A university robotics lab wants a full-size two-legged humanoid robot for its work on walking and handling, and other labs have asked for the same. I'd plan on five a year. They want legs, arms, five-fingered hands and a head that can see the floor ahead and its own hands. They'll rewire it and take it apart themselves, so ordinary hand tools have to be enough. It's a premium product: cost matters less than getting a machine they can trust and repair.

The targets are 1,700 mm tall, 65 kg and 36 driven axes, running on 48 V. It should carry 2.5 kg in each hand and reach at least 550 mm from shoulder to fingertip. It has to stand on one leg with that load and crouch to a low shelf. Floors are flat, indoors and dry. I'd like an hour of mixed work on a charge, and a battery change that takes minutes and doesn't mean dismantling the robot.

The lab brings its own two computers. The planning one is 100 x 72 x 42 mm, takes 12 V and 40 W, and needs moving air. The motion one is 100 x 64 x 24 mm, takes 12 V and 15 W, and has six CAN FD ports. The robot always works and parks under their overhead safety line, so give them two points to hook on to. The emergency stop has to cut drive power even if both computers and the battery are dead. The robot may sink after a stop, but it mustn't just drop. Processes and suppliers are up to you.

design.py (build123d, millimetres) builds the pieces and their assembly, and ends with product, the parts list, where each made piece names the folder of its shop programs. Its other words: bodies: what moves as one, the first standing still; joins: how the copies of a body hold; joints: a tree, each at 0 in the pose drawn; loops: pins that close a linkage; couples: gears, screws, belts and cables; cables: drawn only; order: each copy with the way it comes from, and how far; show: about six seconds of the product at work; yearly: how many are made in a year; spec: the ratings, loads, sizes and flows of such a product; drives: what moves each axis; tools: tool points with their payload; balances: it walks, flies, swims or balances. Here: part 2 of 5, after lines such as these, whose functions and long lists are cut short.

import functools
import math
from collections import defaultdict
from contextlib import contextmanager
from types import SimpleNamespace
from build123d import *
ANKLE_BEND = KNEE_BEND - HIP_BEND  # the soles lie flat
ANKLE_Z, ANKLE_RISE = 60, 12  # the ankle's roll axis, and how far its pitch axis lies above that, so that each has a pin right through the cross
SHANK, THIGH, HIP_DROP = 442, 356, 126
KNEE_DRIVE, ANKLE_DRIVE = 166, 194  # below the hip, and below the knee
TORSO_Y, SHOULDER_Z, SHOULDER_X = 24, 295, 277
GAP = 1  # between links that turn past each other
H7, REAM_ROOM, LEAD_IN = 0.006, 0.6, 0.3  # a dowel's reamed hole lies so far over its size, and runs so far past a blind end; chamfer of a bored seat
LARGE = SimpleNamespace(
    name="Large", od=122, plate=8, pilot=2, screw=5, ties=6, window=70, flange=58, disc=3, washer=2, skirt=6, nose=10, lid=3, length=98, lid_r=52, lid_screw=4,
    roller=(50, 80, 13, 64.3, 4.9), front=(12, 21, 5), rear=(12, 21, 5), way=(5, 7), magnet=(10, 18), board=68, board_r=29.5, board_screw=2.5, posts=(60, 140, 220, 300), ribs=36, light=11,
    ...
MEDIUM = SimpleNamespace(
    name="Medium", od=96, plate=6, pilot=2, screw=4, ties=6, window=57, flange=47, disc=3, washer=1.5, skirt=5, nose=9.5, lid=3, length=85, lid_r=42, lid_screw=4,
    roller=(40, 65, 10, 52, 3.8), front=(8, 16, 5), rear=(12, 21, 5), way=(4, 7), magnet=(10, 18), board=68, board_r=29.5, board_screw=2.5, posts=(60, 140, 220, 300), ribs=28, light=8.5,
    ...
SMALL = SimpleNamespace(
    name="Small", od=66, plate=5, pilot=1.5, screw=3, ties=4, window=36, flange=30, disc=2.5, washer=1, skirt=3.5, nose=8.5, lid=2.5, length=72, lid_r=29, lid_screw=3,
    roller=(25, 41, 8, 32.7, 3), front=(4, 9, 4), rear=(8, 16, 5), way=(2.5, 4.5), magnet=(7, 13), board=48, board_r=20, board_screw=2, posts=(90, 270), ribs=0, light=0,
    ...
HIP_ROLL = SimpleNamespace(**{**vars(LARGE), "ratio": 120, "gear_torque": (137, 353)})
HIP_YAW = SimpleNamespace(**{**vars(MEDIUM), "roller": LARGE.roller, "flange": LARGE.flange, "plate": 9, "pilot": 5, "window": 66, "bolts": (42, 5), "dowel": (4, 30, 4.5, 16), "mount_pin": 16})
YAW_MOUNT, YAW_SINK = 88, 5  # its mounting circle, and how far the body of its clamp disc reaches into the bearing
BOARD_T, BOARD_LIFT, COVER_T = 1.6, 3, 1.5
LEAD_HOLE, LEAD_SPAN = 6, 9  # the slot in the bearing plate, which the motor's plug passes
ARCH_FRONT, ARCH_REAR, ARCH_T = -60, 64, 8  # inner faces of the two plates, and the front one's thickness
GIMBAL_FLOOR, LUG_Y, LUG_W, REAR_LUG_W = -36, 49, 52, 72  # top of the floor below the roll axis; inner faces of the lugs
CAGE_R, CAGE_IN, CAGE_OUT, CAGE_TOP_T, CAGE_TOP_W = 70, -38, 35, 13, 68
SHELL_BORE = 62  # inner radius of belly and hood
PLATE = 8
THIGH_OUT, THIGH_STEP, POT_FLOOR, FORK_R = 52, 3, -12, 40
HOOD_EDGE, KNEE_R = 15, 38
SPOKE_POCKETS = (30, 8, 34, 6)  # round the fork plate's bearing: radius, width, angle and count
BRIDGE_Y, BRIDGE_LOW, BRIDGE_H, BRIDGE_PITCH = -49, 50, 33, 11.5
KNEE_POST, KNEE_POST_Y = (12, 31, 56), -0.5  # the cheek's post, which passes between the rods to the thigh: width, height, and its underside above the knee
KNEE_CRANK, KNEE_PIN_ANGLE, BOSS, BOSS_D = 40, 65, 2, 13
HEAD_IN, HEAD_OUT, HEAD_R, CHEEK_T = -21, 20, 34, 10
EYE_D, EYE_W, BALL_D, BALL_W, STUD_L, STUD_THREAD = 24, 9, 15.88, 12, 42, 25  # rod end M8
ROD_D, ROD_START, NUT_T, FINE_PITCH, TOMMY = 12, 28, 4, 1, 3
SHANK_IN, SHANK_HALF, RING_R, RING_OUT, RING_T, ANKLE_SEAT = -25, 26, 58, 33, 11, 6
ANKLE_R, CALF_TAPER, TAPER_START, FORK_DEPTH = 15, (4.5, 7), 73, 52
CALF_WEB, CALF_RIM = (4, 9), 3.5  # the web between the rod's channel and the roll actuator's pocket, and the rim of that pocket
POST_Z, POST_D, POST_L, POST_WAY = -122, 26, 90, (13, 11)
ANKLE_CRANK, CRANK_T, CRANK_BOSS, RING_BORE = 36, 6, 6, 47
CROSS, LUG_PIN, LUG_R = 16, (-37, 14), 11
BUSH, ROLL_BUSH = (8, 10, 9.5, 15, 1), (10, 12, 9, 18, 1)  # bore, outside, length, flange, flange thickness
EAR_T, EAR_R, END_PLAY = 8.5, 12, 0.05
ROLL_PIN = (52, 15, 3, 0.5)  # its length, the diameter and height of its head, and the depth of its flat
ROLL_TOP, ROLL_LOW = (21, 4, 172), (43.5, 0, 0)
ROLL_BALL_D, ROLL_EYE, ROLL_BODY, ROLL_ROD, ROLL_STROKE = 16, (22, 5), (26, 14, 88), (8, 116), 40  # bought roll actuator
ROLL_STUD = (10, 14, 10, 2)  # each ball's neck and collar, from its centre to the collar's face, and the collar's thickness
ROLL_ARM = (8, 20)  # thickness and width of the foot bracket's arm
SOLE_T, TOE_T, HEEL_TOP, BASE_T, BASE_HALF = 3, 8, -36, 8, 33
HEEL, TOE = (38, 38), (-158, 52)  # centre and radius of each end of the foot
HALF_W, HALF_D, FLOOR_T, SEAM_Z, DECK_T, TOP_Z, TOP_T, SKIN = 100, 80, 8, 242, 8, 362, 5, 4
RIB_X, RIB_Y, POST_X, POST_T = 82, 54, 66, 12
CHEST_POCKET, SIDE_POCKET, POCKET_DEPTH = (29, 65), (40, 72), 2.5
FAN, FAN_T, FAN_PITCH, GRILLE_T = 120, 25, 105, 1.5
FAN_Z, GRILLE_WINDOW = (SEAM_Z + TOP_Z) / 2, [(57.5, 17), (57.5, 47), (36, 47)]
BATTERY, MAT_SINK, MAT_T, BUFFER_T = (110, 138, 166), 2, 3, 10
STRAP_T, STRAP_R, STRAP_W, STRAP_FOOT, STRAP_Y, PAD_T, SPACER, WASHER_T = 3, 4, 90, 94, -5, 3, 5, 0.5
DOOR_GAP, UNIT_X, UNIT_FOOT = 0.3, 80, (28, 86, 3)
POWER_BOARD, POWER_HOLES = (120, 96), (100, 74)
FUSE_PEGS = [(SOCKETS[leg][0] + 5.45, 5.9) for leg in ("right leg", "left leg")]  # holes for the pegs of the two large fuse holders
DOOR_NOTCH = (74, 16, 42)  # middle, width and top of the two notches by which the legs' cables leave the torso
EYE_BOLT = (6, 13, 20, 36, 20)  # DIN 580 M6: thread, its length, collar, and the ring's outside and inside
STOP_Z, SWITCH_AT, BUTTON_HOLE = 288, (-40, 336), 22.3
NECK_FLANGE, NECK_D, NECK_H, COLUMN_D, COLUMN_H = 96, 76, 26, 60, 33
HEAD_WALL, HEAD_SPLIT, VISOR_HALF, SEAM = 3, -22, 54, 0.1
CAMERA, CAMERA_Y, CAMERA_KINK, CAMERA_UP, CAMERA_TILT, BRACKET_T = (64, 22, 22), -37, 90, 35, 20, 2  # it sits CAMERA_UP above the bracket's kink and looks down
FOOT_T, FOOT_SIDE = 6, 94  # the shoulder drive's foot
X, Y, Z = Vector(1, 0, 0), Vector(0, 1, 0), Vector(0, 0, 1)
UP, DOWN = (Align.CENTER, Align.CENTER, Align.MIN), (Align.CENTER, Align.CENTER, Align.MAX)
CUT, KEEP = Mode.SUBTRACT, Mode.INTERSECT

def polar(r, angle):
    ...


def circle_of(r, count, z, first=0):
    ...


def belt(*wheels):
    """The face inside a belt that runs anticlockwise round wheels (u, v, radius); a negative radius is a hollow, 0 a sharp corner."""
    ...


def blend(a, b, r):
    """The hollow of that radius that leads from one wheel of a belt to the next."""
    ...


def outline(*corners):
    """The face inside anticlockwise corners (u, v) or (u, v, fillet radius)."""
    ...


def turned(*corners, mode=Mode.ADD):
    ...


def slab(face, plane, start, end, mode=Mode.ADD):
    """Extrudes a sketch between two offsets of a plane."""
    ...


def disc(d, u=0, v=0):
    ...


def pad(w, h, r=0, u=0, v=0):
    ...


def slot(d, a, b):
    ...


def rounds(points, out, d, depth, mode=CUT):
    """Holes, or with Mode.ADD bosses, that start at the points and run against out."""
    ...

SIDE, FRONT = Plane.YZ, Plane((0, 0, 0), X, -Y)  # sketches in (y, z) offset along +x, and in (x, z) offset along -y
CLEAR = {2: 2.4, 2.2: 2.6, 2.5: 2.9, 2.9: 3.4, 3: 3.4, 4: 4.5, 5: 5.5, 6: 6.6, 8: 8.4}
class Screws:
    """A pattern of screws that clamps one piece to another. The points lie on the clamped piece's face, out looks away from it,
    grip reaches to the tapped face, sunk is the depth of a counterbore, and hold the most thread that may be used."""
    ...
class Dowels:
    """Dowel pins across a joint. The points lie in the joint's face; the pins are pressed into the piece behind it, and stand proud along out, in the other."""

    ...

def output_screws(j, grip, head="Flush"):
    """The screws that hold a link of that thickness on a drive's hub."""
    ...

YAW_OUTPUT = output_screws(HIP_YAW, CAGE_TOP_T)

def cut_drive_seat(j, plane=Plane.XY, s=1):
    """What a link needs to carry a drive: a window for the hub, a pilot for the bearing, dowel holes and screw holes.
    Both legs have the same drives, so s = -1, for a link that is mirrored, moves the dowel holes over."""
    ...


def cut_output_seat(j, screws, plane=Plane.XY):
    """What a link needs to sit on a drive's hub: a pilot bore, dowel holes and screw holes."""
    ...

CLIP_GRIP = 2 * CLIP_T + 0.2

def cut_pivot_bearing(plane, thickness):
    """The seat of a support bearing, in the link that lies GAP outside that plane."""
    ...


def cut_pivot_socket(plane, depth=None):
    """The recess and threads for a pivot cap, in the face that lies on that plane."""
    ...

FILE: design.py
# ================================================================ hip gimbal: origin where the roll and yaw axes cross
YAW_SEAT = Plane((0, 0, GIMBAL_FLOOR), -X, Z)
ROLL_SEAT = Plane((0, ARCH_REAR + HIP_ROLL.plate, 0), -X, Y)
LUG_FACE = Plane((0, ARCH_FRONT + GAP, 0), X, -Y)
ROLL_OUTPUT = output_screws(HIP_ROLL, ARCH_REAR - GAP - LUG_Y)
FLOOR_UNDER, FRONT_LUG_Y, REAR_LUG_Y = GIMBAL_FLOOR - HIP_YAW.plate, (ARCH_FRONT + GAP - LUG_Y) / 2, (ARCH_REAR - GAP + LUG_Y) / 2
FRONT_LUG_SCREWS = Screws([(x, FRONT_LUG_Y, FLOOR_UNDER) for x in (-18, 0, 18)], -Z, 4, HIP_YAW.plate, "Flush")
REAR_LUG_SCREWS = Screws([(x, REAR_LUG_Y, FLOOR_UNDER) for x in (-28, -9, 9, 28)], -Z, 5, HIP_YAW.plate, "Flush", hold=11.5)
FRONT_LUG_PINS, REAR_LUG_PINS = (Dowels([(-x, y, GIMBAL_FLOOR), (x, y, GIMBAL_FLOOR)], -Z, 4, 16, 8.5) for x, y in ((9, FRONT_LUG_Y), (18.5, REAR_LUG_Y)))


def lug_outline(w, r):
    return belt((-w / 2, GIMBAL_FLOOR, 0), (w / 2, GIMBAL_FLOOR, 0), (0, 0, r))


def make_gimbal_floor():
    w, v, front, rear, r = LUG_W / 2, REAR_LUG_W / 2, ARCH_FRONT + GAP, ARCH_REAR - GAP, YAW_MOUNT / 2 + 6
    with BuildPart() as floor:
        slab(belt((-w + 2, front + 2, 2), (w - 2, front + 2, 2), (0, 0, r), (v - 2, rear - 2, 2), (-v + 2, rear - 2, 2), (0, 0, r)), Plane.XY, FLOOR_UNDER, GIMBAL_FLOOR)
        cut_drive_seat(HIP_YAW, YAW_SEAT)
        for screws, pins in ((FRONT_LUG_SCREWS, FRONT_LUG_PINS), (REAR_LUG_SCREWS, REAR_LUG_PINS)):
            screws.clear()
            pins.socket(HIP_YAW.plate)
    return floor.part


def make_front_lug():
    with BuildPart() as lug:
        slab(lug_outline(LUG_W, 22), FRONT, LUG_Y, -ARCH_FRONT - GAP)
        cut_pivot_socket(LUG_FACE)
        FRONT_LUG_SCREWS.tap()
        FRONT_LUG_PINS.seat(pointed=True)
    return lug.part


def make_rear_lug():
    with BuildPart() as lug:
        slab(lug_outline(REAR_LUG_W, HIP_ROLL.flange / 2), FRONT, GAP - ARCH_REAR, -LUG_Y)
        cut_output_seat(HIP_ROLL, ROLL_OUTPUT, ROLL_SEAT)
        REAR_LUG_SCREWS.tap()
        REAR_LUG_PINS.seat(pointed=True)
    return lug.part


# ================================================================ hip cage: origin on the hip pitch axis
CAGE_TOP = HIP_DROP + GIMBAL_FLOOR + HIP_YAW.face
YAW_ABOVE = YAW_SEAT.offset(HIP_DROP)
PITCH_SEAT = Plane((CAGE_OUT, 0, 0), Y, -X)
SHELL_PCD = CAGE_R + SHELL_BORE
CAGE_FACES = ((CAGE_OUT + PLATE, X), (CAGE_IN - PLATE, -X))
TOP_SCREWS = [Screws([(x, y, CAGE_TOP - CAGE_TOP_T / 2 - 0.5) for y in (-18.5, -6.5, 6.5, 18.5)], out, 5, PLATE, "Flush", hold=8.5) for x, out in CAGE_FACES]
# the pitch drive's torque and the stance moment pass from plate and ring into the top by these dowels, 6.6 kN on one at the most
TOP_PINS = [Dowels([(x - out.X * PLATE, y, CAGE_TOP - CAGE_TOP_T / 2 - 0.5) for y in (-28, 28)], out, 6, 20, PLATE - 0.2) for x, out in CAGE_FACES]
BELLY_SCREWS = [Screws([(x, *polar(SHELL_PCD / 2 - 0.2, a)) for a in (188, 225, 315, 352)], out, 3, PLATE, "Flush") for x, out in CAGE_FACES]


def cage_outline():
    w = CAGE_TOP_W / 2
    return belt((0, 0, CAGE_R), (w + 16, CAGE_TOP - 6, -16), (w - 2, CAGE_TOP - 2, 2), (-w + 2, CAGE_TOP - 2, 2), (-w - 16, CAGE_TOP - 6, -16))


def half_shell(edge):
    """The section of hood and belly: the part of a ring that lies beyond that height."""
    return ((disc(2 * CAGE_R) - disc(2 * SHELL_BORE)) & pad(200, 100, 0, 0, edge + math.copysign(50, edge))).face()


def make_cage_top():
    with BuildPart() as top:
        slab(pad(CAGE_OUT - CAGE_IN, CAGE_TOP_W, 1, (CAGE_OUT + CAGE_IN) / 2), Plane.XY, CAGE_TOP - CAGE_TOP_T, CAGE_TOP)
        cut_output_seat(HIP_YAW, YAW_OUTPUT, YAW_ABOVE)
        for screws, pins in zip(TOP_SCREWS, TOP_PINS):
            screws.tap()
            pins.seat(pointed=True)
    return top.part


def make_cage_plate():
    with BuildPart() as plate:
        slab(cage_outline(), SIDE, CAGE_OUT, CAGE_OUT + PLATE)
        cut_drive_seat(LARGE, PITCH_SEAT)
        TOP_SCREWS[0].clear()
        TOP_PINS[0].socket(PLATE)
        BELLY_SCREWS[0].clear()
    return plate.part


def make_cage_ring():
    with BuildPart() as ring:
        slab(cage_outline(), SIDE, CAGE_IN - PLATE, CAGE_IN)
        rounds([(CAGE_IN, 0, 0)], X, LARGE.od + 0.4, PLATE)
        TOP_SCREWS[1].clear()
        TOP_PINS[1].socket(PLATE)
        BELLY_SCREWS[1].clear()
    return ring.part


def make_cage_belly():
    with BuildPart() as belly:
        slab(half_shell(-1), SIDE, CAGE_IN, CAGE_OUT)
        slab(pad(59, 18, 3.5, (CAGE_IN + CAGE_OUT) / 2, -28), FRONT, -CAGE_R, CAGE_R, CUT)
        for screws in BELLY_SCREWS:
            screws.tap()
    return belly.part


# ================================================================ thigh: origin on the hip pitch axis
THIGH_IN = CAGE_OUT - LARGE.length - GAP  # the fork plate's face toward the drive
CHEEK_FACE = HEAD_IN - 2 * BOSS - BALL_W - PLATE  # the knee plate's inner face
ROD_X = HEAD_IN - BOSS - BALL_W / 2
KNEE_SEAT = Plane((POT_FLOOR + LARGE.plate, 0, -KNEE_DRIVE), Y, X)
PITCH_OUTPUT = output_screws(LARGE, PLATE)
KNEE_OUTPUT = output_screws(LARGE, PLATE)
HOOD_SCREWS = Screws([(THIGH_IN - PLATE, y, z - KNEE_DRIVE) for y, z in (polar(SHELL_PCD / 2, a) for a in (20, 62, 118, 160))], -X, 4, POT_FLOOR - THIGH_IN + PLATE, hold=10)
# dowels from the thigh through the hood to the fork plate, and through the bridge to the knee cheek, set the second bearings of hip and knee in line with the first
HOOD_PINS = [Dowels([(x, y, z - KNEE_DRIVE) for y, z in (polar(SHELL_PCD / 2, a) for a in (55, 125))], -X, 4, 12, 6) for x in (POT_FLOOR, THIGH_IN)]
BRIDGE_X = (CHEEK_FACE - GAP - CHEEK_T / 2, THIGH_STEP + 7)
BRIDGE_SCREWS = [Screws([(x, BRIDGE_Y - PLATE, -THIGH + BRIDGE_LOW + BRIDGE_H / 2 + k * BRIDGE_PITCH) for k in (-1, 0, 1)], -Y, 5, PLATE, hold=8.5) for x in BRIDGE_X]
BRIDGE_PINS = [Dowels([(x, BRIDGE_Y, -THIGH + BRIDGE_LOW + (BRIDGE_H + k * BRIDGE_PITCH) / 2) for k in (-1, 1)], -Y, 3, 14, 7.5) for x in BRIDGE_X]
KNEE_POST_Z, THIGH_POCKET = KNEE_POST[2] + KNEE_POST[1] / 2 - THIGH, HEAD_OUT + 8
KNEE_POST_SCREWS = Screws([(THIGH_POCKET, KNEE_POST_Y, KNEE_POST_Z + k * (KNEE_POST[1] - KNEE_POST[0]) / 2) for k in (1, -1)], X, 6, THIGH_POCKET - THIGH_STEP, sunk=6.5)
THIGH_CLIP = Screws([(THIGH_OUT + CLIP_GRIP, 0, 28 - THIGH)], X, 4, CLIP_GRIP, "Button", hold=6)
KNEE_PINS = [polar(KNEE_CRANK, a - KNEE_PIN_ANGLE) for a in (180, 0)]  # (y, z) from the knee, with the leg straight


def make_thigh(s=1):
    ring, knee, land = (0, -KNEE_DRIVE, CAGE_R), (0, -THIGH, KNEE_R), -THIGH + BRIDGE_LOW
    front = [(BRIDGE_Y - 150, land + BRIDGE_H + 2, -150), (BRIDGE_Y + 20, land - 1, 20)]
    beam = [ring, *front, knee, blend(knee, ring, 400)]
    with BuildPart() as thigh:
        slab(belt((0, 0, FORK_R), (-62, -92, -20), *beam, ring, (62, -92, -20)), SIDE, THIGH_OUT - PLATE, THIGH_OUT)  # fork
        slab(belt(*beam), SIDE, HEAD_OUT + GAP, THIGH_OUT - PLATE)  # beam
        slab(belt(ring, front[0], (BRIDGE_Y + 3, land + 1, 3), (3, land + 9, 4), (28, land + 44, 15)), SIDE, THIGH_STEP, HEAD_OUT + GAP)  # its inner step, cut back for the folded shank
        slab(disc(2 * CAGE_R, 0, -KNEE_DRIVE), SIDE, POT_FLOOR, THIGH_STEP)  # floor of the drive's pot
        for y in (-19, 19):
            slab(slot(13, (y, -42), (y, -76)), SIDE, THIGH_OUT - PLATE, THIGH_OUT, CUT)
        slab(outline((-26, land - 14, 9), (22, land - 14, 9), (38, land + 68, 9), (-42, land + 68, 9)), SIDE, THIGH_POCKET, THIGH_OUT, CUT)  # pocket
        slab(outline((-38, land + 42, 8), (26, land + 42, 8), (36, land + 66, 8), (-42, land + 66, 8)), SIDE, THIGH_STEP, HEAD_OUT + 3, CUT)  # inner pocket
        rounds([(THIGH_OUT, 0, -KNEE_DRIVE)], X, LARGE.od + 1, THIGH_OUT - KNEE_SEAT.origin.X)
        cut_drive_seat(LARGE, KNEE_SEAT, s)
        cut_output_seat(LARGE, PITCH_OUTPUT, PITCH_SEAT)
        cut_pivot_bearing(Plane((HEAD_OUT, 0, -THIGH), Y, X), THIGH_OUT - HEAD_OUT - GAP)
        HOOD_SCREWS.tap()
        HOOD_PINS[0].seat()
        BRIDGE_SCREWS[1].tap()
        BRIDGE_PINS[1].seat(pointed=True)
        KNEE_POST_SCREWS.clear()
        THIGH_CLIP.tap()
    return thigh.part


def make_fork_plate():
    edge = -KNEE_DRIVE + HOOD_EDGE
    with BuildPart() as plate:
        with BuildSketch(SIDE.offset(THIGH_IN - PLATE)):
            add(belt((0, 0, FORK_R - 2), (-62, -92, -20), (0, -KNEE_DRIVE, CAGE_R), (62, -92, -20)))
            add(pad(200, 100, 0, 0, edge - 50), mode=CUT)
            add(disc(2 * SHELL_BORE - 8, 0, -KNEE_DRIVE), mode=CUT)
            for y in (-18, 18):
                add([slot(13, (y, z), (y, z - 13)) for z in (-42, -73)], mode=CUT)
        extrude(amount=PLATE)
        r, width, span, count = SPOKE_POCKETS
        with BuildSketch(SIDE.offset(THIGH_IN - PLATE)):
            for k in range(count):
                SlotArc(Edge.make_circle(r, start_angle=k * 360 / count - span / 2, end_angle=k * 360 / count + span / 2), width)
        extrude(amount=POCKET_DEPTH, mode=CUT)
        cut_pivot_bearing(Plane((THIGH_IN + GAP, 0, 0), Y, -X), PLATE)
        HOOD_SCREWS.clear()
        HOOD_PINS[1].socket(PLATE)
    return plate.part


def make_hood():
    with BuildPart() as hood:
        slab(Pos(0, -KNEE_DRIVE) * half_shell(HOOD_EDGE), SIDE, THIGH_IN, POT_FLOOR)
        slab(pad(40, 19, 3.5, (THIGH_IN + POT_FLOOR) / 2 + 1, -KNEE_DRIVE + 41), FRONT, -CAGE_R, CAGE_R, CUT)
        HOOD_SCREWS.clear()
        HOOD_PINS[0].socket()
        HOOD_PINS[1].seat()
    return hood.part


def make_knee_cheek():
    """It holds the knee's inner bearing. Its post and the bridge, one behind the other, tie it to the thigh as a closed frame."""
    face, low, top = CHEEK_FACE - GAP, -THIGH - KNEE_R, -THIGH + BRIDGE_LOW + BRIDGE_H + 4
    with BuildPart() as cheek:
        slab(outline((BRIDGE_Y, low, 16), (30, low, 28), (30, top, 14), (BRIDGE_Y, top, 2)), SIDE, face - CHEEK_T, face)
        for window in (((-29, 34), (16, 34), (-29, 72)), ((22, 40), (22, 79), (-24, 79))):
            slab(outline(*[(y, z - THIGH, 3.5) for y, z in window]), SIDE, face - CHEEK_T, face - 4, CUT)
        slab(pad(*KNEE_POST[:2], 3, KNEE_POST_Y, KNEE_POST_Z), SIDE, face, THIGH_STEP)
        KNEE_POST_SCREWS.tap()
        cut_pivot_bearing(Plane((CHEEK_FACE, 0, -THIGH), Y, -X), CHEEK_T)
        BRIDGE_SCREWS[0].tap()
        BRIDGE_PINS[0].seat(pointed=True)
    return cheek.part


def make_knee_bridge():
    span = BRIDGE_X[1] - BRIDGE_X[0]
    with BuildPart() as bridge:
        slab(pad(span + CHEEK_T + 1, BRIDGE_H, 2), FRONT, 0, PLATE)
        rounds([(s * span / 2, -PLATE, k * BRIDGE_PITCH) for s in (1, -1) for k in (-1, 0, 1)], -Y, CLEAR[5], PLATE)
        rounds([(s * span / 2, -PLATE, k * BRIDGE_PITCH / 2) for s in (1, -1) for k in (-1, 1)], -Y, BRIDGE_PINS[0].d + H7, PLATE)
    return bridge.part


ANKLE_OUTPUT = output_screws(MEDIUM, CRANK_T)
FORK_THROAT = EYE_D / 2 + 1  # from the line of a crank's pins to the bridge between its cheeks


def crank_pins(j, screws, places, boss):
    """Pins through both cheeks of a crank; the outer cheek is as thick as the plate on the hub, and the inner one stands on that by boss."""
    length = 2 * screws.grip + boss + BALL_W
    return Dowels([(x, 0, j.face - length) for x in places], -Z, 8, length, 0)


KNEE_CRANK_PINS, ANKLE_CRANK_PIN = crank_pins(LARGE, KNEE_OUTPUT, (KNEE_CRANK, -KNEE_CRANK), BOSS), crank_pins(MEDIUM, ANKLE_OUTPUT, (ANKLE_CRANK,), CRANK_BOSS)


def pin_locks(pins, screws, out=-Y):
    """Where a set screw bears on each pin, in the outer cheek, and the way that it comes from."""
    return [(p + Z * screws.grip / 2 + out * pins.d / 2, out) for p in pins.points]


def crank(j, screws, pins, base, cheek, lock):
    """A forked crank on a drive's hub: each rod end turns on a pin between two cheeks. The hub's screws are reached through the outer one."""
    back, end = j.face - screws.grip, j.face - pins.length
    with BuildPart() as part:
        slab(base, Plane.XY, back, j.face)
        slab((cheek - disc(j.bolts[0] + 2.6 * j.bolts[1])).face(), Plane.XY, end, back)
        slab(pad(200, 100, 0, 0, FORK_THROAT - 50), Plane.XY, end + screws.grip, end + screws.grip + BALL_W, CUT)
        pins.slip_seat()
        for point, out in pin_locks(pins, screws):
            rounds([point - out], -out, lock, 12)
        cut_output_seat(j, screws)
    return part.part


def make_knee_crank():
    front, rear, bridge = (-KNEE_CRANK, 0, 11), (KNEE_CRANK, 0, 11), (0, 0, 36)
    cheek = belt(rear, bridge, front)
    return crank(LARGE, KNEE_OUTPUT, KNEE_CRANK_PINS, belt(rear, bridge, front, (0, 0, 29)), cheek, LARGE.wave[3])


def make_ankle_crank():
    pin, bridge = (ANKLE_CRANK, 0, 10), [(24, 21, 7), (8, 24, 4)]
    return crank(MEDIUM, ANKLE_OUTPUT, ANKLE_CRANK_PIN, belt(pin, *bridge, (0, 0, 22)), belt(pin, *bridge, (4, 0, 0), (18, -6, 0)), SMALL.wave[3])


def make_ankle_crank_right():
    return mirror(make_ankle_crank(), Plane.XZ)


def rod(centres):
    """A push rod between two rod ends M8 whose balls lie that far apart."""
    start, end = ROD_START, centres - ROD_START
    with BuildPart() as part:
        turned((0, start), (ROD_D / 2, start, 0.6), (ROD_D / 2, end, 0.6), (0, end))
        rounds([(0, 0, start)], -Z, 8, STUD_L - ROD_START + 5)
        rounds([(0, 0, end)], Z, 8, STUD_L - ROD_START + 5)
    return part.part


def make_knee_rod():
    """Its lower thread is M8 x 1, so a turn of the tommy bar sets its length by 0.25: both rods are set free of strain, and locked."""
    centres = THIGH - KNEE_DRIVE
    with BuildPart() as part:
        add(rod(centres))
        rounds([(ROD_D / 2, 0, centres / 2)], X, TOMMY, ROD_D)
    return part.part


def make_ankle_rod():
    return rod(ANKLE_ROD)


def make_rod_end_body():
    """The ball's bore lies along x, the stud along +z."""
    with BuildPart() as body:
        slab(disc(EYE_D), SIDE, -EYE_W / 2, EYE_W / 2)
        turned((0, 10), (4.4, 10), (4.4, 13), (4, STUD_L - STUD_THREAD), (4, STUD_L, 0.9), (0, STUD_L))
        Sphere(BALL_D / 2 + 0.03, rotation=(0, 90, 0), mode=CUT)
    return body.part


def make_rod_end_ball():
    with BuildPart() as ball:
        Sphere(BALL_D / 2, rotation=(0, 90, 0))
        Box(BALL_W, EYE_D, EYE_D, mode=KEEP)
        rounds([(BALL_W, 0, 0)], X, 8, 2 * BALL_W)
    return ball.part


# ================================================================ shank: origin on the knee axis
ANKLE_PLANE = Plane((ANKLE_SEAT, 0, -ANKLE_DRIVE), Z, X)
CRANK_BALL_X = ANKLE_SEAT + MEDIUM.face - CRANK_T - CRANK_BOSS - BALL_W / 2
FORK_IN = CROSS + END_PLAY + BUSH[4]  # inner faces of the ankle's cheeks and ears
FORK_OUT = FORK_IN + EAR_T
KNEE_FACES = (Plane((HEAD_OUT, 0, 0), Y, X), Plane((CHEEK_FACE, 0, 0), Y, -X))
KNEE_ROD_PINS = Dowels([(HEAD_IN - BOSS, *p) for p in KNEE_PINS], -X, 8, 30, BALL_W + 6)  # they carry the rods, locate the knee plate, and are shut in by it
KNEE_PLATE_SCREWS = Screws([(CHEEK_FACE, y, -61) for y in (-7, 7)], -X, 5, HEAD_IN - CHEEK_FACE, "Flush", hold=12)
RING_SCREWS = Screws([(SHANK_IN - RING_T, y, z - ANKLE_DRIVE) for y, z in (polar(RING_R - 4.3, a) for a in (45, 135, 225, 315))], -X, 3, RING_T, sunk=3.5)
POST_SCREW = Screws([(HEAD_OUT + POST_L, 0, POST_Z)], X, 6, POST_L, sunk=POST_L - 28)
ROLL_TOP_AT = (ROLL_TOP[0], ROLL_TOP[1], ROLL_TOP[2] - SHANK)
ROLL_LAND = ROLL_TOP[0] - ROLL_STUD[2]  # the face on which the actuator's upper ball stands
ROLL_TOP_SCREW = Screws([(CALF_WEB[0], *ROLL_TOP_AT[1:])], -X, 6, ROLL_LAND - CALF_WEB[0], "Button")
CALF_TOP, CALF_LOW = -ANKLE_DRIVE - 66, -SHANK + 56  # the channel that the ankle rod runs in


def calf(z, beyond=0):
    """The front and the rear edge of the lower shank at that height, or lines that lie so far outside them."""
    return [side * ((ANKLE_R + beyond) / math.cos(t) + (z + SHANK) * math.tan(t)) for side, t in zip((-1, 1), map(math.radians, CALF_TAPER))]


COVER_SCREWS = Screws([(SHANK_IN - 2, y, z) for z in range(CALF_TOP - 2, CALF_LOW, -39) for y in calf(z, -3.6)], -X, 3, 2)


def knee_head(*below):
    return belt((0, 0, HEAD_R), (*KNEE_PINS[0], 11), (0, 0, HEAD_R), *below)


def calf_pocket(low, top, wall, r):
    return outline((calf(low, -wall)[0], low, r), (calf(low, -wall)[1], low, r), (calf(top, -wall)[1], top, r), (calf(top, -wall)[0], top, r))


def make_shank(s=1):
    drive, ankle, h, pocket_top = -ANKLE_DRIVE, -SHANK, SHANK_HALF, CALF_TOP + 3
    ring, end, neck = (0, drive, RING_R), (0, ankle, ANKLE_R), drive + 57.5
    hollow = lambda side, z, beyond=8: (calf(z, beyond)[side], z, -8)
    with BuildPart() as shank:
        slab(knee_head((-h - 60, -60, -60), (-h - 8, neck, -8), ring, (h + 8, neck, -8), (h + 60, -80, -60)), SIDE, HEAD_IN, HEAD_OUT)  # head and upper beam
        slab(belt(ring, hollow(0, drive - 56), end, hollow(1, drive - 49)), SIDE, SHANK_IN, RING_OUT)  # drive housing and calf
        slab(outline((FORK_OUT, ankle - 20), (60, ankle - 20), (60, drive - RING_R - 2), (RING_OUT, drive - RING_R - 2), (FORK_OUT, ankle + TAPER_START)), FRONT, -60, 60, CUT)  # taper
        rounds([(HEAD_IN, *p) for p in KNEE_PINS], X, BOSS_D, BOSS, Mode.ADD)
        slab(outline((-FORK_IN, ankle - 20), (FORK_IN, ankle - 20), (FORK_IN, ankle + FORK_DEPTH, 6), (-FORK_IN, ankle + FORK_DEPTH, 6)), FRONT, -60, 60, CUT)  # ankle fork
        slab(slot(20, (-2, ankle + 40), (-7, ankle + 122)), FRONT, -4, 60, CUT)  # the rod comes out here
        slab(belt((0, drive, 50), hollow(0, drive - 55, 1), (calf(CALF_TOP - 20, -15)[0], CALF_TOP - 20, 8), (calf(CALF_TOP - 20, -15)[1], CALF_TOP - 20, 8), hollow(1, drive - 45, 1)),
             SIDE, SHANK_IN, ANKLE_SEAT - MEDIUM.plate, CUT)  # room for the crank
        slab(calf_pocket(CALF_LOW + 6, CALF_TOP + 5, 7, 8), SIDE, SHANK_IN, CALF_WEB[0], CUT)  # channel for the rod
        for low, top, floor in ((ankle + FORK_DEPTH, pocket_top, FORK_OUT - 3), (ankle + 78, pocket_top, ROLL_LAND), (ankle + 78, ROLL_TOP_AT[2] - 10, CALF_WEB[1])):
            slab(calf_pocket(low, top, CALF_RIM, 6), SIDE, floor, RING_OUT, CUT)  # the outer pocket; its deeper steps take the roll actuator
        ROLL_TOP_SCREW.clear()
        slab(pad(2 * h - 14, 62, 8, 0, POST_Z + 46), SIDE, HEAD_IN + 18, HEAD_OUT, CUT)  # pocket in the upper beam
        rounds([(HEAD_IN, 0, 0)], -X, 50, 24)  # lightening bore behind the knee plate
        rounds([(RING_OUT, 0, drive)], X, MEDIUM.od + 1, RING_OUT - ANKLE_SEAT)
        cut_drive_seat(MEDIUM, ANKLE_PLANE, s)
        cut_pivot_socket(KNEE_FACES[0])
        rounds([(FORK_OUT, 0, ankle)], X, BUSH[1], 2 * FORK_OUT)
        KNEE_ROD_PINS.seat()
        for screws in (KNEE_PLATE_SCREWS, RING_SCREWS, COVER_SCREWS, POST_SCREW):
            screws.tap()
    return shank.part


def make_knee_plate():
    inner = CHEEK_FACE + PLATE
    with BuildPart() as plate:
        slab(knee_head((-10, -64, 4), (10, -64, 4), (*KNEE_PINS[1], 12)), SIDE, CHEEK_FACE, inner)
        slab(pad(28, 14, 4, 0, -61), SIDE, inner, HEAD_IN)
        rounds([(inner + BOSS, *p) for p in KNEE_PINS], X, BOSS_D, BOSS, Mode.ADD)
        cut_pivot_socket(KNEE_FACES[1])
        KNEE_ROD_PINS.socket()
        KNEE_PLATE_SCREWS.clear()
    return plate.part


def make_ankle_ring():
    with BuildPart() as ring:
        turned((RING_BORE, 0), (RING_R, 0), (RING_R, RING_T, 1), (RING_BORE, RING_T, 1))
        Screws(circle_of(RING_R - 4.3, 4, RING_T, 45), Z, 3, RING_T, sunk=3.5).clear()
    return ring.part


def make_shank_cover():
    with BuildPart() as cover:
        with BuildSketch():
            add(calf_pocket(CALF_LOW, CALF_TOP + 6, 0.3, 3))
            with Locations(*[(p.Y, p.Z) for p in COVER_SCREWS.points]):
                Circle(CLEAR[3] / 2, mode=CUT)
        extrude(amount=2)
    return cover.part


def make_cable_post():
    bore = POST_SCREW.sunk
    with BuildPart() as post:
        turned((CLEAR[6] / 2, 0), (POST_D / 2, 0, 0.5), (POST_D / 2, POST_L, 2), (6, POST_L, 0.5), (6, POST_L - bore), (CLEAR[6] / 2, POST_L - bore))
        rounds([(POST_D / 2, 0, POST_L - POST_WAY[1])], X, POST_WAY[0], POST_D)  # the cable runs through, and its plug passes
    return post.part


# ================================================================ ankle and foot: the cross has its origin on the pitch axis, the foot on the roll axis
CRANK_PIN = (ANKLE_CRANK, -ANKLE_DRIVE)  # (y, z) on the shank, as drawn
LUG_ON_SHANK = (Pos(0, 0, -SHANK) * Rot(-ANKLE_BEND, 0, 0) * Pos(0, *LUG_PIN)).position
ANKLE_ROD = (Vector(CRANK_BALL_X, *CRANK_PIN) - LUG_ON_SHANK).length
BASE_TOP = HEEL_TOP + BASE_T
BASE_SCREWS = Screws([(x, y, BASE_TOP) for x in (-25, 25) for y in (-34, 30)], Z, 6, BASE_T, hold=12)
ROLL_LOW_AT = (ROLL_LOW[0], ROLL_LOW[1], ROLL_LOW[2] + ANKLE_RISE)
ROLL_LOW_SCREW = Screws([Vector(ROLL_LOW_AT) + X * (ROLL_STUD[2] + ROLL_ARM[0])], X, 6, ROLL_ARM[0], "Flush")
LUG_SCREW = Screws([(CROSS, *LUG_PIN)], X, 8, CROSS + BALL_W / 2, "Flush", hold=CROSS - BALL_W / 2)
# each axis is one hardened pin through the cross and both bushes; a set screw bears on the pitch pin from behind, and on the roll pin's flat from the side
PITCH_PIN = Dowels([(-25, 0, 0)], -X, BUSH[0], 50, 0)
PITCH_LOCK, ROLL_LOCK = (Vector(10, BUSH[0] / 2, 0), Y), (Vector(ROLL_BUSH[0] / 2 - ROLL_PIN[3], 0, -ANKLE_RISE), X)


def make_ankle_cross():
    c, (y, z), low = CROSS, LUG_PIN, -ANKLE_RISE - LUG_R
    with BuildPart() as cross:
        slab(belt((y, z, LUG_R), (-c - 3.5, z - LUG_R - 3.5, -3.5), (2 - c, low + 2, 2), (c - 2, low + 2, 2), (c - 11, 0, 11)), SIDE, -c, c)
        slab(pad(BALL_W, 40, 3.5, 0, -c - 20), Plane.XY, low, z + LUG_R, CUT)  # for the rod end
        LUG_SCREW.clear()
        LUG_SCREW.tap()
        PITCH_PIN.slip_seat()
        rounds([(0, c, -ANKLE_RISE)], Y, ROLL_BUSH[0] + H7, 2 * c)
        for point, out in (PITCH_LOCK, ROLL_LOCK):
            rounds([point - out], -out, 4, c)
    return cross.part


def make_foot_bracket():
    (x, _, z), (t, w) = ROLL_LOW_SCREW.points[0], ROLL_ARM
    with BuildPart() as arm:  # it carries the roll actuator's lower ball
        slab(outline((16, HEEL_TOP), (BASE_HALF + 5, HEEL_TOP), (x, z - 24, 12), (x, z + w / 2), (x - t, z + w / 2), (x - t, z - 20, 7.5), (BASE_HALF, BASE_TOP, 7.5), (16, BASE_TOP)), FRONT, -w / 2, w / 2)
        slab(belt((0, z, w / 2), (-w / 2, HEEL_TOP, 0), (w / 2, HEEL_TOP, 0)), SIDE, 0, x, KEEP)
    with BuildPart() as bracket:
        slab(pad(2 * BASE_HALF, 80, 6, 0, -2), Plane.XY, HEEL_TOP, BASE_TOP)
        for start in (FORK_IN, -FORK_OUT):
            slab(belt((0, 0, EAR_R), (-20.5, BASE_TOP + 7.5, -7.5), (-23, BASE_TOP, 0), (-23, HEEL_TOP, 0), (23, HEEL_TOP, 0), (23, BASE_TOP, 0), (20.5, BASE_TOP + 7.5, -7.5)), FRONT, start, start + EAR_T)
        add(arm.part)
        rounds([(0, FORK_OUT, 0)], Y, ROLL_BUSH[1], 2 * FORK_OUT)
        BASE_SCREWS.clear()
        ROLL_LOW_SCREW.clear()
    return bracket.part


def foot_outline(less=0):
    return belt((0, HEEL[0], HEEL[1] - less), (0, TOE[0], TOE[1] - less))


def make_foot():
    low = SOLE_T - ANKLE_Z
    with BuildPart() as foot:
        slab(foot_outline(), Plane.XY, low, HEEL_TOP)
        slab(outline((-230, low + TOE_T), (-80, low + TOE_T, 30), (-46, HEEL_TOP), (-46, 0), (-230, 0)), SIDE, -60, 60, CUT)  # instep
        slab(pad(38, 104, 12, 0, 12), Plane.XY, low, HEEL_TOP - 4, CUT)  # pocket under the heel
        BASE_SCREWS.tap()
    return foot.part


def make_sole():
    with BuildPart() as sole:
        slab(foot_outline(), Plane.XY, 0, SOLE_T)
    return sole.part


def make_bush(size):
    bore, outside, length, flange, lip = size
    with BuildPart() as bush:
        turned((bore / 2 + 0.02, 0), (flange / 2, 0), (flange / 2, lip), (outside / 2, lip), (outside / 2, length, 0.3), (bore / 2 + 0.02, length))
    return bush.part


def make_roll_pin():
    """Its head stands on z = 0; the flat looks to +x."""
    r, (length, head, height, flat) = ROLL_BUSH[0] / 2, ROLL_PIN
    with BuildPart() as pin:
        turned((0, -length), (r, -length, 0.8), (r, 0), (head / 2, 0), (head / 2, height, 0.5), (0, height))
        slab(pad(2 * flat, 2 * r, 0, r), Plane.XY, -length / 2 - 3, -length / 2 + 3, CUT)
    return pin.part


def add_roll_eye():
    slab(disc(ROLL_EYE[0]), SIDE, -ROLL_EYE[1] / 2, ROLL_EYE[1] / 2)


def make_roll_actuator_body():
    d, start, end = ROLL_BODY
    with BuildPart() as body:
        add_roll_eye()
        turned((0, 9.5), (2.4, 9.5), (2.4, start), (d / 2, start + 8), (d / 2, end, 2), (ROLL_ROD[0] / 2 + 0.05, end), (ROLL_ROD[0] / 2 + 0.05, start + 12), (0, start + 12))
        Sphere(ROLL_BALL_D / 2 + 0.03, rotation=(0, 90, 0), mode=CUT)
    return body.part


def make_roll_actuator_rod():
    d, length = ROLL_ROD
    with BuildPart() as part:
        add_roll_eye()
        turned((0, 9.5), (2.4, 9.5), (2.4, 13), (d / 2, 16), (d / 2, length + 10, 0.5), (0, length + 10))
        Sphere(ROLL_BALL_D / 2 + 0.03, rotation=(0, 90, 0), mode=CUT)
    return part.part


def make_roll_actuator_ball():
    """Its neck lets the eye swivel by 33 degrees; a screw draws its collar, at +x, onto the link."""
    neck, collar, reach, t = ROLL_STUD
    with BuildPart() as ball:
        Sphere(ROLL_BALL_D / 2, rotation=(0, 90, 0))
        rounds([(reach, 0, 0)], X, neck, reach, Mode.ADD)
        rounds([(reach, 0, 0)], X, collar, t, Mode.ADD)
        rounds([(reach, 0, 0)], X, ROLL_LOW_SCREW.d, ROLL_LOW_SCREW.depth)
    return ball.part


def make_thigh_right():
    return mirror(make_thigh(-1), Plane.YZ)


def make_knee_cheek_right():
    return mirror(make_knee_cheek(), Plane.YZ)


def make_shank_right():
    return mirror(make_shank(-1), Plane.YZ)


def make_knee_plate_right():
    return mirror(make_knee_plate(), Plane.YZ)


def make_foot_bracket_right():
    return mirror(make_foot_bracket(), Plane.YZ)


# ================================================================ torso: origin in the middle of the floor's underside
WAIST_BELOW = Plane((0, -TORSO_Y, MEDIUM.face), X, -Z)

INNER_W, UPPER_IN = HALF_W - SKIN, HALF_W - PLATE
DECK_TOP = SEAM_Z + DECK_T
CORNERS = [(a * 87, b * 59) for a in (1, -1) for b in (1, -1)]
WAIST_OUTPUT = output_screws(MEDIUM, FLOOR_T - MAT_SINK)
FLOOR_SCREWS = Screws([(*p, 0) for p in CORNERS], -Z, 4, FLOOR_T, "Flush")
DECK_SCREWS = Screws([(*p, DECK_TOP) for p in CORNERS], Z, 4, DECK_T, "Flush")
SIDE_SCREWS = Screws([(HALF_W, y, z) for y in (-62, 62) for z in (25, 125, 225)], X, 5, SKIN, hold=8.5)
UPPER_SCREWS = Screws([(HALF_W, y, z) for y in (-70, 70) for z in (270, 340)] + [(HALF_W, y, SEAM_Z + DECK_T / 2) for y in (-52, 52)], X, 4, PLATE, "Button")
CHEST_SCREWS = Screws([(s * x, -HALF_D, z) for s in (1, -1) for x, z in ((84, 353), (72, 326), (72, 288), (80, SEAM_Z + 5))], -Y, 3, SKIN, "Button")
TOP_SCREWS_TORSO = Screws([(a * 75, -70, TOP_Z + TOP_T) for a in (1, -1)], Z, EYE_BOLT[0], TOP_T, "Flush", hold=9.5)
EYES = [Vector(p.X, -p.Y, p.Z) for p in TOP_SCREWS_TORSO.points]  # at the back, two eye bolts for the tether hold the top plate
FAN_SCREWS = Screws([(a * FAN_PITCH / 2, -HALF_D - GRILLE_T, FAN_Z + b * FAN_PITCH / 2) for a in (1, -1) for b in (1, -1)], -Y, 4, GRILLE_T + SKIN + FAN_T, "Button", hold=5)
FOOT_SCREWS = Screws([(HALF_W + FOOT_T, a * 38, SHOULDER_Z + b * 38) for a in (1, -1) for b in (1, -1)], X, 5, FOOT_T, hold=8)
NECK_SCREWS = Screws(circle_of(43, 4, TOP_Z + TOP_T + 4, 45), Z, 4, 4, hold=TOP_T)
NECK_SEAT = Plane((0, 0, TOP_Z + TOP_T + NECK_H - SMALL.plate), X, -Z)
MIDDLE_Z, BATTERY_Z = (FLOOR_T + SEAM_Z) / 2, FLOOR_T - MAT_SINK + MAT_T
BUFFER_Z = BATTERY_Z + BATTERY[2] / 2  # the buffers are squeezed by 30% when the door is shut
DOOR_SCREWS = Screws([(a * (RIB_X + INNER_W) / 2, HALF_D, MIDDLE_Z + b * 75) for a in (1, -1) for b in (1, -1)], Y, 4, SKIN, "Button")
POST_CLIPS = [Screws([(RIB_X - CLIP_GRIP, 68, MIDDLE_Z + k * 30)], -X, 4, CLIP_GRIP, "Button") for k in (1, -1)]  # they hold the leg's cable
STRAP_TOP = BATTERY_Z + BATTERY[2] + PAD_T - 0.8 + STRAP_T  # the pad is squeezed
STRAP_HALF = BATTERY[0] / 2 + 2 + STRAP_T
UNIT_Z, UNIT_HOLES = FLOOR_T + STRAP_T, (-38, 38)  # contactor and converter stand on the strap's feet, under the same screws
STRAP_SCREWS = Screws([(a * UNIT_X, STRAP_Y + y, UNIT_Z + UNIT_FOOT[2]) for a in (1, -1) for y in UNIT_HOLES], Z, 4, STRAP_T + UNIT_FOOT[2], hold=7.5)
POWER_AT = (0, STRAP_Y, STRAP_TOP + SPACER)
POWER_SCREWS = Screws([(a * POWER_HOLES[0] / 2, STRAP_Y + b * POWER_HOLES[1] / 2, POWER_AT[2] + BOARD_T + WASHER_T) for a in (1, -1) for b in (1, -1)], Z, 3, WASHER_T + BOARD_T + SPACER, hold=STRAP_T)
ARM_CABLE_Y, CAMERA_CABLE_Y = 39, 58
# slit grommets, which go on the cable after its plug has passed the hole: hole, bore, length, and how much longer than wide the hole is
GROMMETS = {"Neck": (14, 7, TOP_T, 0), "Shoulder": (8, 5.4, PLATE + FOOT_T, 6), "Lead": (LEAD_HOLE, 4.6, 4, LEAD_SPAN)}
# bought boxes: middle of the underside, size, and the screws that hold them
UNITS = {
    "Planning computer": ((0, -12, DECK_TOP), (100, 72, 42), Screws([(a * 44, -12 + b * 30, SEAM_Z) for a in (1, -1) for b in (1, -1)], -Z, 3, DECK_T, "Flush")),
    "Motion computer": ((-80, -20, SEAM_Z - 100), (24, 64, 100), Screws([(a * 6 - 80, b * 24 - 20, DECK_TOP) for a in (1, -1) for b in (1, -1)], Z, 3, DECK_T, "Flush")),
    "Brake resistor": ((80, -20, SEAM_Z - 18), (24, 64, 18), Screws([(80, b * 24 - 20, DECK_TOP) for b in (1, -1)], Z, 3, DECK_T, "Flush")),
    "Stop resistor": ((-80, 31, SEAM_Z - 18), (24, 34, 18), Screws([(-80, b * 12 + 31, DECK_TOP) for b in (1, -1)], Z, 3, DECK_T, "Flush")),
}
FOOTED = {"Contactor": (-UNIT_X, 46, 58), "Converter": (UNIT_X, 62, 90)}  # place, depth and height


def both(screws, plane):
    """A pattern together with its mirror image."""
    flip = lambda v: v - plane.z_dir * (2 * v.dot(plane.z_dir))
    return screws, Screws([flip(p) for p in screws.points], flip(screws.out), screws.d, screws.grip, screws.head, screws.sunk, screws.length + screws.sunk - screws.grip)


def grommet_hole(place, u=0, v=0, d=None):
    hole, *_, span = GROMMETS[place]
    return slot(d or hole, (u, v - span / 2), (u, v + span / 2)) if span else disc(d or hole, u, v)


def make_torso_floor():
    with BuildPart() as floor:
        slab(pad(2 * INNER_W, 2 * HALF_D, 1), Plane.XY, 0, FLOOR_T)
        slab(pad(BATTERY[0] + 0.6, BATTERY[1] + 0.6, 5.5), Plane.XY, FLOOR_T - MAT_SINK, FLOOR_T, CUT)
        cut_output_seat(MEDIUM, WAIST_OUTPUT, WAIST_BELOW)
        FLOOR_SCREWS.clear()
        STRAP_SCREWS.tap(FLOOR_T)
    return floor.part


def make_torso_panel():
    with BuildPart() as panel:
        slab(pad(2 * INNER_W, SEAM_Z - FLOOR_T, 0, 0, MIDDLE_Z), FRONT, RIB_Y, HALF_D)
        slab(pad(2 * RIB_X, 2 * SEAM_Z, 0, 0, MIDDLE_Z), FRONT, RIB_Y, HALF_D - SKIN, CUT)
        with BuildSketch(FRONT.offset(HALF_D)):
            with Locations((0, MIDDLE_Z)), GridLocations(54, 97, 3, 2):
                RectangleRounded(*CHEST_POCKET, 3.2)
        extrude(amount=-POCKET_DEPTH, mode=CUT)
        for screws in (FLOOR_SCREWS, DECK_SCREWS, *both(SIDE_SCREWS, Plane.YZ)):
            screws.tap()
    return panel.part


def make_door_post():
    """The left one; upside down it is the right one."""
    with BuildPart() as post:
        slab(pad(INNER_W - RIB_X, SEAM_Z - FLOOR_T, 0, (INNER_W + RIB_X) / 2, MIDDLE_Z), FRONT, SKIN - HALF_D, -RIB_Y)
        for screws in (FLOOR_SCREWS, DECK_SCREWS, SIDE_SCREWS, DOOR_SCREWS, *POST_CLIPS):
            screws.tap()
    return post.part


def make_door():
    """Behind it lie the battery, which slides out, its plug and the fuses; the air leaves by its slots. It is drawn flat, about its middle."""
    with BuildPart() as door:
        with BuildSketch():
            RectangleRounded(2 * (INNER_W - DOOR_GAP), SEAM_Z - FLOOR_T - 2 * DOOR_GAP, 1)
            with Locations(*[(p.X, p.Z - MIDDLE_Z) for p in DOOR_SCREWS.points]):
                Circle(CLEAR[4] / 2, mode=CUT)
            with Locations((0, 84)), GridLocations(10, 0, 13, 1):
                SlotOverall(42, 5, rotation=90, mode=CUT)
            x, width, top = DOOR_NOTCH
            for s in (1, -1):
                add(slot(width, (s * x, -MIDDLE_Z), (s * x, top - MIDDLE_Z)), mode=CUT)
        extrude(amount=SKIN)
    return door.part


def make_side_plate():
    with BuildPart() as plate:
        slab(pad(2 * HALF_D, SEAM_Z, 1, 0, SEAM_Z / 2), SIDE, INNER_W, HALF_W)
        with BuildSketch(SIDE.offset(HALF_W)):
            with Locations((0, SEAM_Z / 2 - 6)), GridLocations(64, 97, 2, 2):
                RectangleRounded(*SIDE_POCKET, 6)
        extrude(amount=-POCKET_DEPTH, mode=CUT)
        SIDE_SCREWS.clear()
    return plate.part


def make_deck():
    w, d, notch = UPPER_IN, HALF_D - SKIN, FAN / 2 + 1
    with BuildPart() as deck:
        slab(outline((-w, -d), (-notch, -d), (-notch, -d + FAN_T + 5, 5.5), (notch, -d + FAN_T + 5, 5.5), (notch, -d), (w, -d), (w, d), (-w, d)), Plane.XY, SEAM_Z, DECK_TOP)
        slab(slot(22, (-58, 54), (58, 54)), Plane.XY, SEAM_Z, DECK_TOP, CUT)  # cables and air
        for screws in (DECK_SCREWS, *(unit[2] for unit in UNITS.values())):
            screws.clear()
        for screws in (*both(UPPER_SCREWS, Plane.YZ), *both(CHEST_SCREWS, Plane.XZ)):
            screws.tap()
    return deck.part


def make_corner_post():
    """The front left post; the rear right one is the same."""
    with BuildPart() as post:
        slab(pad(UPPER_IN - POST_X, TOP_Z - DECK_TOP, 0, (UPPER_IN + POST_X) / 2, (TOP_Z + DECK_TOP) / 2), FRONT, HALF_D - SKIN - POST_T, HALF_D - SKIN)
        UPPER_SCREWS.tap()
        CHEST_SCREWS.tap(POST_T)
        TOP_SCREWS_TORSO.tap()
    return post.part


def make_corner_post_right():
    return mirror(make_corner_post(), Plane.YZ)


def make_shoulder_plate():
    with BuildPart() as plate:
        slab(pad(2 * (HALF_D - SKIN), TOP_Z - SEAM_Z, 1, 0, FAN_Z), SIDE, UPPER_IN, HALF_W)
        rounds([(HALF_W, 0, SHOULDER_Z)], X, 50, PLATE)
        for y in (-ARM_CABLE_Y, ARM_CABLE_Y):
            slab(grommet_hole("Shoulder", y, SHOULDER_Z), SIDE, UPPER_IN, HALF_W, CUT)
        UPPER_SCREWS.clear()
        FOOT_SCREWS.tap(PLATE)
    return plate.part


def upper_plate(openings):
    """The chest or the back plate, flat, with the fan's middle at the origin."""
    with BuildPart() as plate:
        with BuildSketch():
            RectangleRounded(2 * HALF_W, TOP_Z - SEAM_Z, 1)
            with Locations(*[(p.X, p.Z - FAN_Z) for p in CHEST_SCREWS.points]):
                Circle(CLEAR[3] / 2, mode=CUT)
            add(openings, mode=CUT)
        extrude(amount=SKIN)
    return plate.part


def fan_holes():
    return [disc(CLEAR[4], p.X, p.Z - FAN_Z) for p in FAN_SCREWS.points]


def make_chest_plate():
    return upper_plate([disc(FAN - 10), *fan_holes()])


def make_back_plate():  # stop button, main switch and air outlets
    vents = [slot(5, (s * x, -44), (s * x, 46 if s < 0 else 10)) for s in (1, -1) for x in (28, 38, 48, 58)]
    return upper_plate([disc(BUTTON_HOLE, 0, STOP_Z - FAN_Z), disc(BUTTON_HOLE, -SWITCH_AT[0], SWITCH_AT[1] - FAN_Z), *vents])


def make_fan_grille():
    with BuildPart() as grille:
        with BuildSketch():
            RectangleRounded(FAN, FAN, 3)
            add(fan_holes(), mode=CUT)
            for r in (25, 34, 43, 52):
                span = 45 - math.degrees(5.5 / r)
                for a in (0, 90, 180, 270):
                    SlotArc(Edge.make_circle(r, start_angle=a - span, end_angle=a + span), 6.5, mode=CUT)
            for a in (0, 90, 180, 270):  # a window on each side of each screw
                add([Rot(0, 0, a) * outline(*[(x, k * y, 1) for x, y in GRILLE_WINDOW[::k]]) for k in (1, -1)], mode=CUT)
        extrude(amount=GRILLE_T)
    return grille.part


def make_top_plate():
    with BuildPart() as plate:
        slab(pad(2 * HALF_W, 2 * HALF_D, 1), Plane.XY, TOP_Z, TOP_Z + TOP_T)
        rounds([(0, 0, TOP_Z + TOP_T)], Z, SMALL.od + 2, TOP_T)
        rounds([(0, CAMERA_CABLE_Y, TOP_Z + TOP_T)], Z, GROMMETS["Neck"][0], TOP_T)  # camera cable
        TOP_SCREWS_TORSO.clear()
        rounds(EYES, Z, CLEAR[EYE_BOLT[0]], TOP_T)
        NECK_SCREWS.tap(TOP_T)
    return plate.part


def make_eye_bolt():
    d, length, collar, outside, inside = EYE_BOLT
    with BuildPart() as bolt:
        turned((0, -length), (d / 2, -length, 0.6), (d / 2, 0), (collar / 2, 0), (collar / 2, 3), (5, 6), (0, 6))
        with Locations((0, 0, outside / 2 + 0.5)):
            Torus((outside + inside) / 4, (outside - inside) / 4, rotation=(0, 90, 0))
    return bolt.part


def make_fan_frame():
    with BuildPart() as frame:
        for z in (0, FAN_T - 4):
            slab(pad(FAN, FAN, 6), Plane.XY, z, z + 4)
        Cylinder(FAN / 2 - 0.2, FAN_T, align=UP)
        Cylinder(57.8, FAN_T, align=UP, mode=CUT)
        Cylinder(21, 3.4, align=UP)
        for turn in (45, 135):
            Box(117, 4.4, 3.4, rotation=(0, 0, turn), align=UP)
        with GridLocations(FAN_PITCH, FAN_PITCH, 2, 2):
            Cylinder(4.5, FAN_T, align=UP)
            Hole(2.15)
    return frame.part


def make_fan_rotor():
    with BuildPart() as rotor:
        turned((0, 3.5), (21, 3.5), (21, FAN_T - 1, 1.5), (0, FAN_T - 1))
        with Locations((0, 0, 14)), PolarLocations(37, 7):
            Box(36, 24, 1.2, rotation=(42, 0, 0))
    return rotor.part


def make_stop_button():
    with BuildPart() as button:
        turned((0, -30), (11, -30), (11, 0), (14.7, 0), (14.7, 11, 1), (9, 11), (9, 20), (20, 20, 1), (20, 39, 6), (0, 39))
    return button.part


def make_main_switch():
    with BuildPart() as button:
        turned((0, -30), (11, -30), (11, 0), (14.7, 0), (14.7, 11, 1), (11, 11), (11, 12, 0.5), (0, 12))
    return button.part


def make_contact_block():
    with BuildPart() as block:
        turned((11, -SKIN), (14.5, -SKIN), (14.5, -SKIN - 6), (11, -SKIN - 6))
        slab(pad(30, 36, 2), Plane.XY, -47, -SKIN - 6)
        rounds([(0, 0, 0)], Z, 22, 30)
    return block.part


def make_battery():
    with BuildPart() as pack:
        slab(pad(BATTERY[0], BATTERY[2], 6, 0, BATTERY[2] / 2), FRONT, -BATTERY[1] / 2, BATTERY[1] / 2)
        slab(pad(34, 12, 2, 0, BATTERY[1] / 2 - 10), Plane.XY, BATTERY[2], BATTERY[2] + 8)  # keyed socket
        slab(pad(70, 20, 6, 0, BATTERY[2] - 24), FRONT, -BATTERY[1] / 2, 14 - BATTERY[1] / 2, CUT)  # grip
    return pack.part


def foam_pad(w, h, t):
    with BuildPart() as foam:
        slab(pad(w, h, 4), Plane.XY, 0, t)
    return foam.part


def make_battery_pad():
    return foam_pad(80, 20, PAD_T)


def make_battery_buffer():
    return foam_pad(80, 60, BUFFER_T)


def make_battery_mat():
    with BuildPart() as mat:
        slab(pad(*BATTERY[:2], 6), Plane.XY, 0, MAT_T)
    return mat.part


def make_grommet(place):
    """A flanged rubber bush, a little larger than its hole."""
    (hole, bore, length, _), lip = GROMMETS[place], 0.8 if place == "Lead" else 1.5
    with BuildPart() as grommet:
        slab(grommet_hole(place, d=hole + 0.08), Plane.XY, -length, 0)
        slab(grommet_hole(place, d=hole + 2.4), Plane.XY, 0, lip)
        slab(grommet_hole(place, d=bore), Plane.XY, -length, lip, CUT)
    return grommet.part


def bent_strip(corners, t, r):
    """The section of a strip of that thickness, bent at the inner corners of a line that runs along one of its faces."""
    points = [Vector(p) for p in corners]
    ways = [(b - a).normalized() for a, b in zip(points, points[1:])]
    turns = [a.cross(b).Z for a, b in zip(ways, ways[1:])]
    lefts = [Z.cross(w) for w in ways]
    other = [points[0] + lefts[0] * t, *[p + (a + b) * t / (1 + a.dot(b)) for p, a, b in zip(points[1:], lefts, lefts[1:])], points[-1] + lefts[-1] * t]
    radii = [[0, *[r + t * (k * side > 0) for k in turns], 0] for side in (1, -1)]
    return outline(*[(p.X, p.Y, q) for p, q in zip(points, radii[0])], *[(p.X, p.Y, q) for p, q in zip(other, radii[1])][::-1])


def make_battery_strap():
    wall, under = STRAP_HALF - STRAP_T, STRAP_TOP - STRAP_T
    with BuildPart() as strap:
        slab(bent_strip([(-STRAP_FOOT, FLOOR_T), (-wall, FLOOR_T), (-wall, under), (wall, under), (wall, FLOOR_T), (STRAP_FOOT, FLOOR_T)], STRAP_T, STRAP_R),
             FRONT, -STRAP_Y - STRAP_W / 2, -STRAP_Y + STRAP_W / 2)
        STRAP_SCREWS.clear()
        POWER_SCREWS.tap(STRAP_T)
    return strap.part


def make_power_board():
    with BuildPart() as board:
        with BuildSketch():
            RectangleRounded(*POWER_BOARD, 3)
            with GridLocations(*POWER_HOLES, 2, 2):
                Circle(1.6, mode=CUT)
            with Locations(*FUSE_PEGS):
                Circle(1.2, mode=CUT)
        extrude(amount=BOARD_T)
    return board.part


def make_unit(name):
    (x, y, z), (w, d, h), screws = UNITS[name]
    with BuildPart() as unit:
        slab(pad(w, d, 3, x, y), Plane.XY, z, z + h)
        if name == "Planning computer":  # its heat sink, in the fan's stream
            with Locations((x, y, z + h)), GridLocations(7, 0, 13, 1):
                Box(4.5, d, 24, align=DOWN, mode=CUT)
        screws.tap()
    return unit.part


def make_footed_unit(name):
    _, depth, height = FOOTED[name]
    with BuildPart() as unit:
        slab(pad(*UNIT_FOOT[:2], 3), Plane.XY, 0, UNIT_FOOT[2])
        slab(pad(UNIT_FOOT[0], depth, 3), Plane.XY, 0, height)
        rounds([(0, y, UNIT_FOOT[2]) for y in UNIT_HOLES], Z, CLEAR[4], UNIT_FOOT[2])
    return unit.part


# ================================================================ neck and head: the head's origin lies on top of the column
NECK_OUTPUT = output_screws(SMALL, 6, "Cap")
HEAD_SCREWS = Screws(circle_of(25, 4, HEAD_WALL + BRACKET_T, 45), Z, 4, HEAD_WALL + BRACKET_T)
CAMERA_RISE = Vector(0, *polar(1, 90 + CAMERA_TILT))
CAMERA_SEAT = Plane(Vector(0, CAMERA_Y, CAMERA_KINK) + CAMERA_RISE * CAMERA_UP, X, X.cross(CAMERA_RISE))  # on the camera's back; z is its line of sight
CAMERA_SCREWS = Screws([CAMERA_SEAT.from_local_coords((x, 0, -BRACKET_T)) for x in (-22.5, 22.5)], -CAMERA_SEAT.z_dir, 3, BRACKET_T, hold=4)
USB_WINDOW = (18, 11, 3)
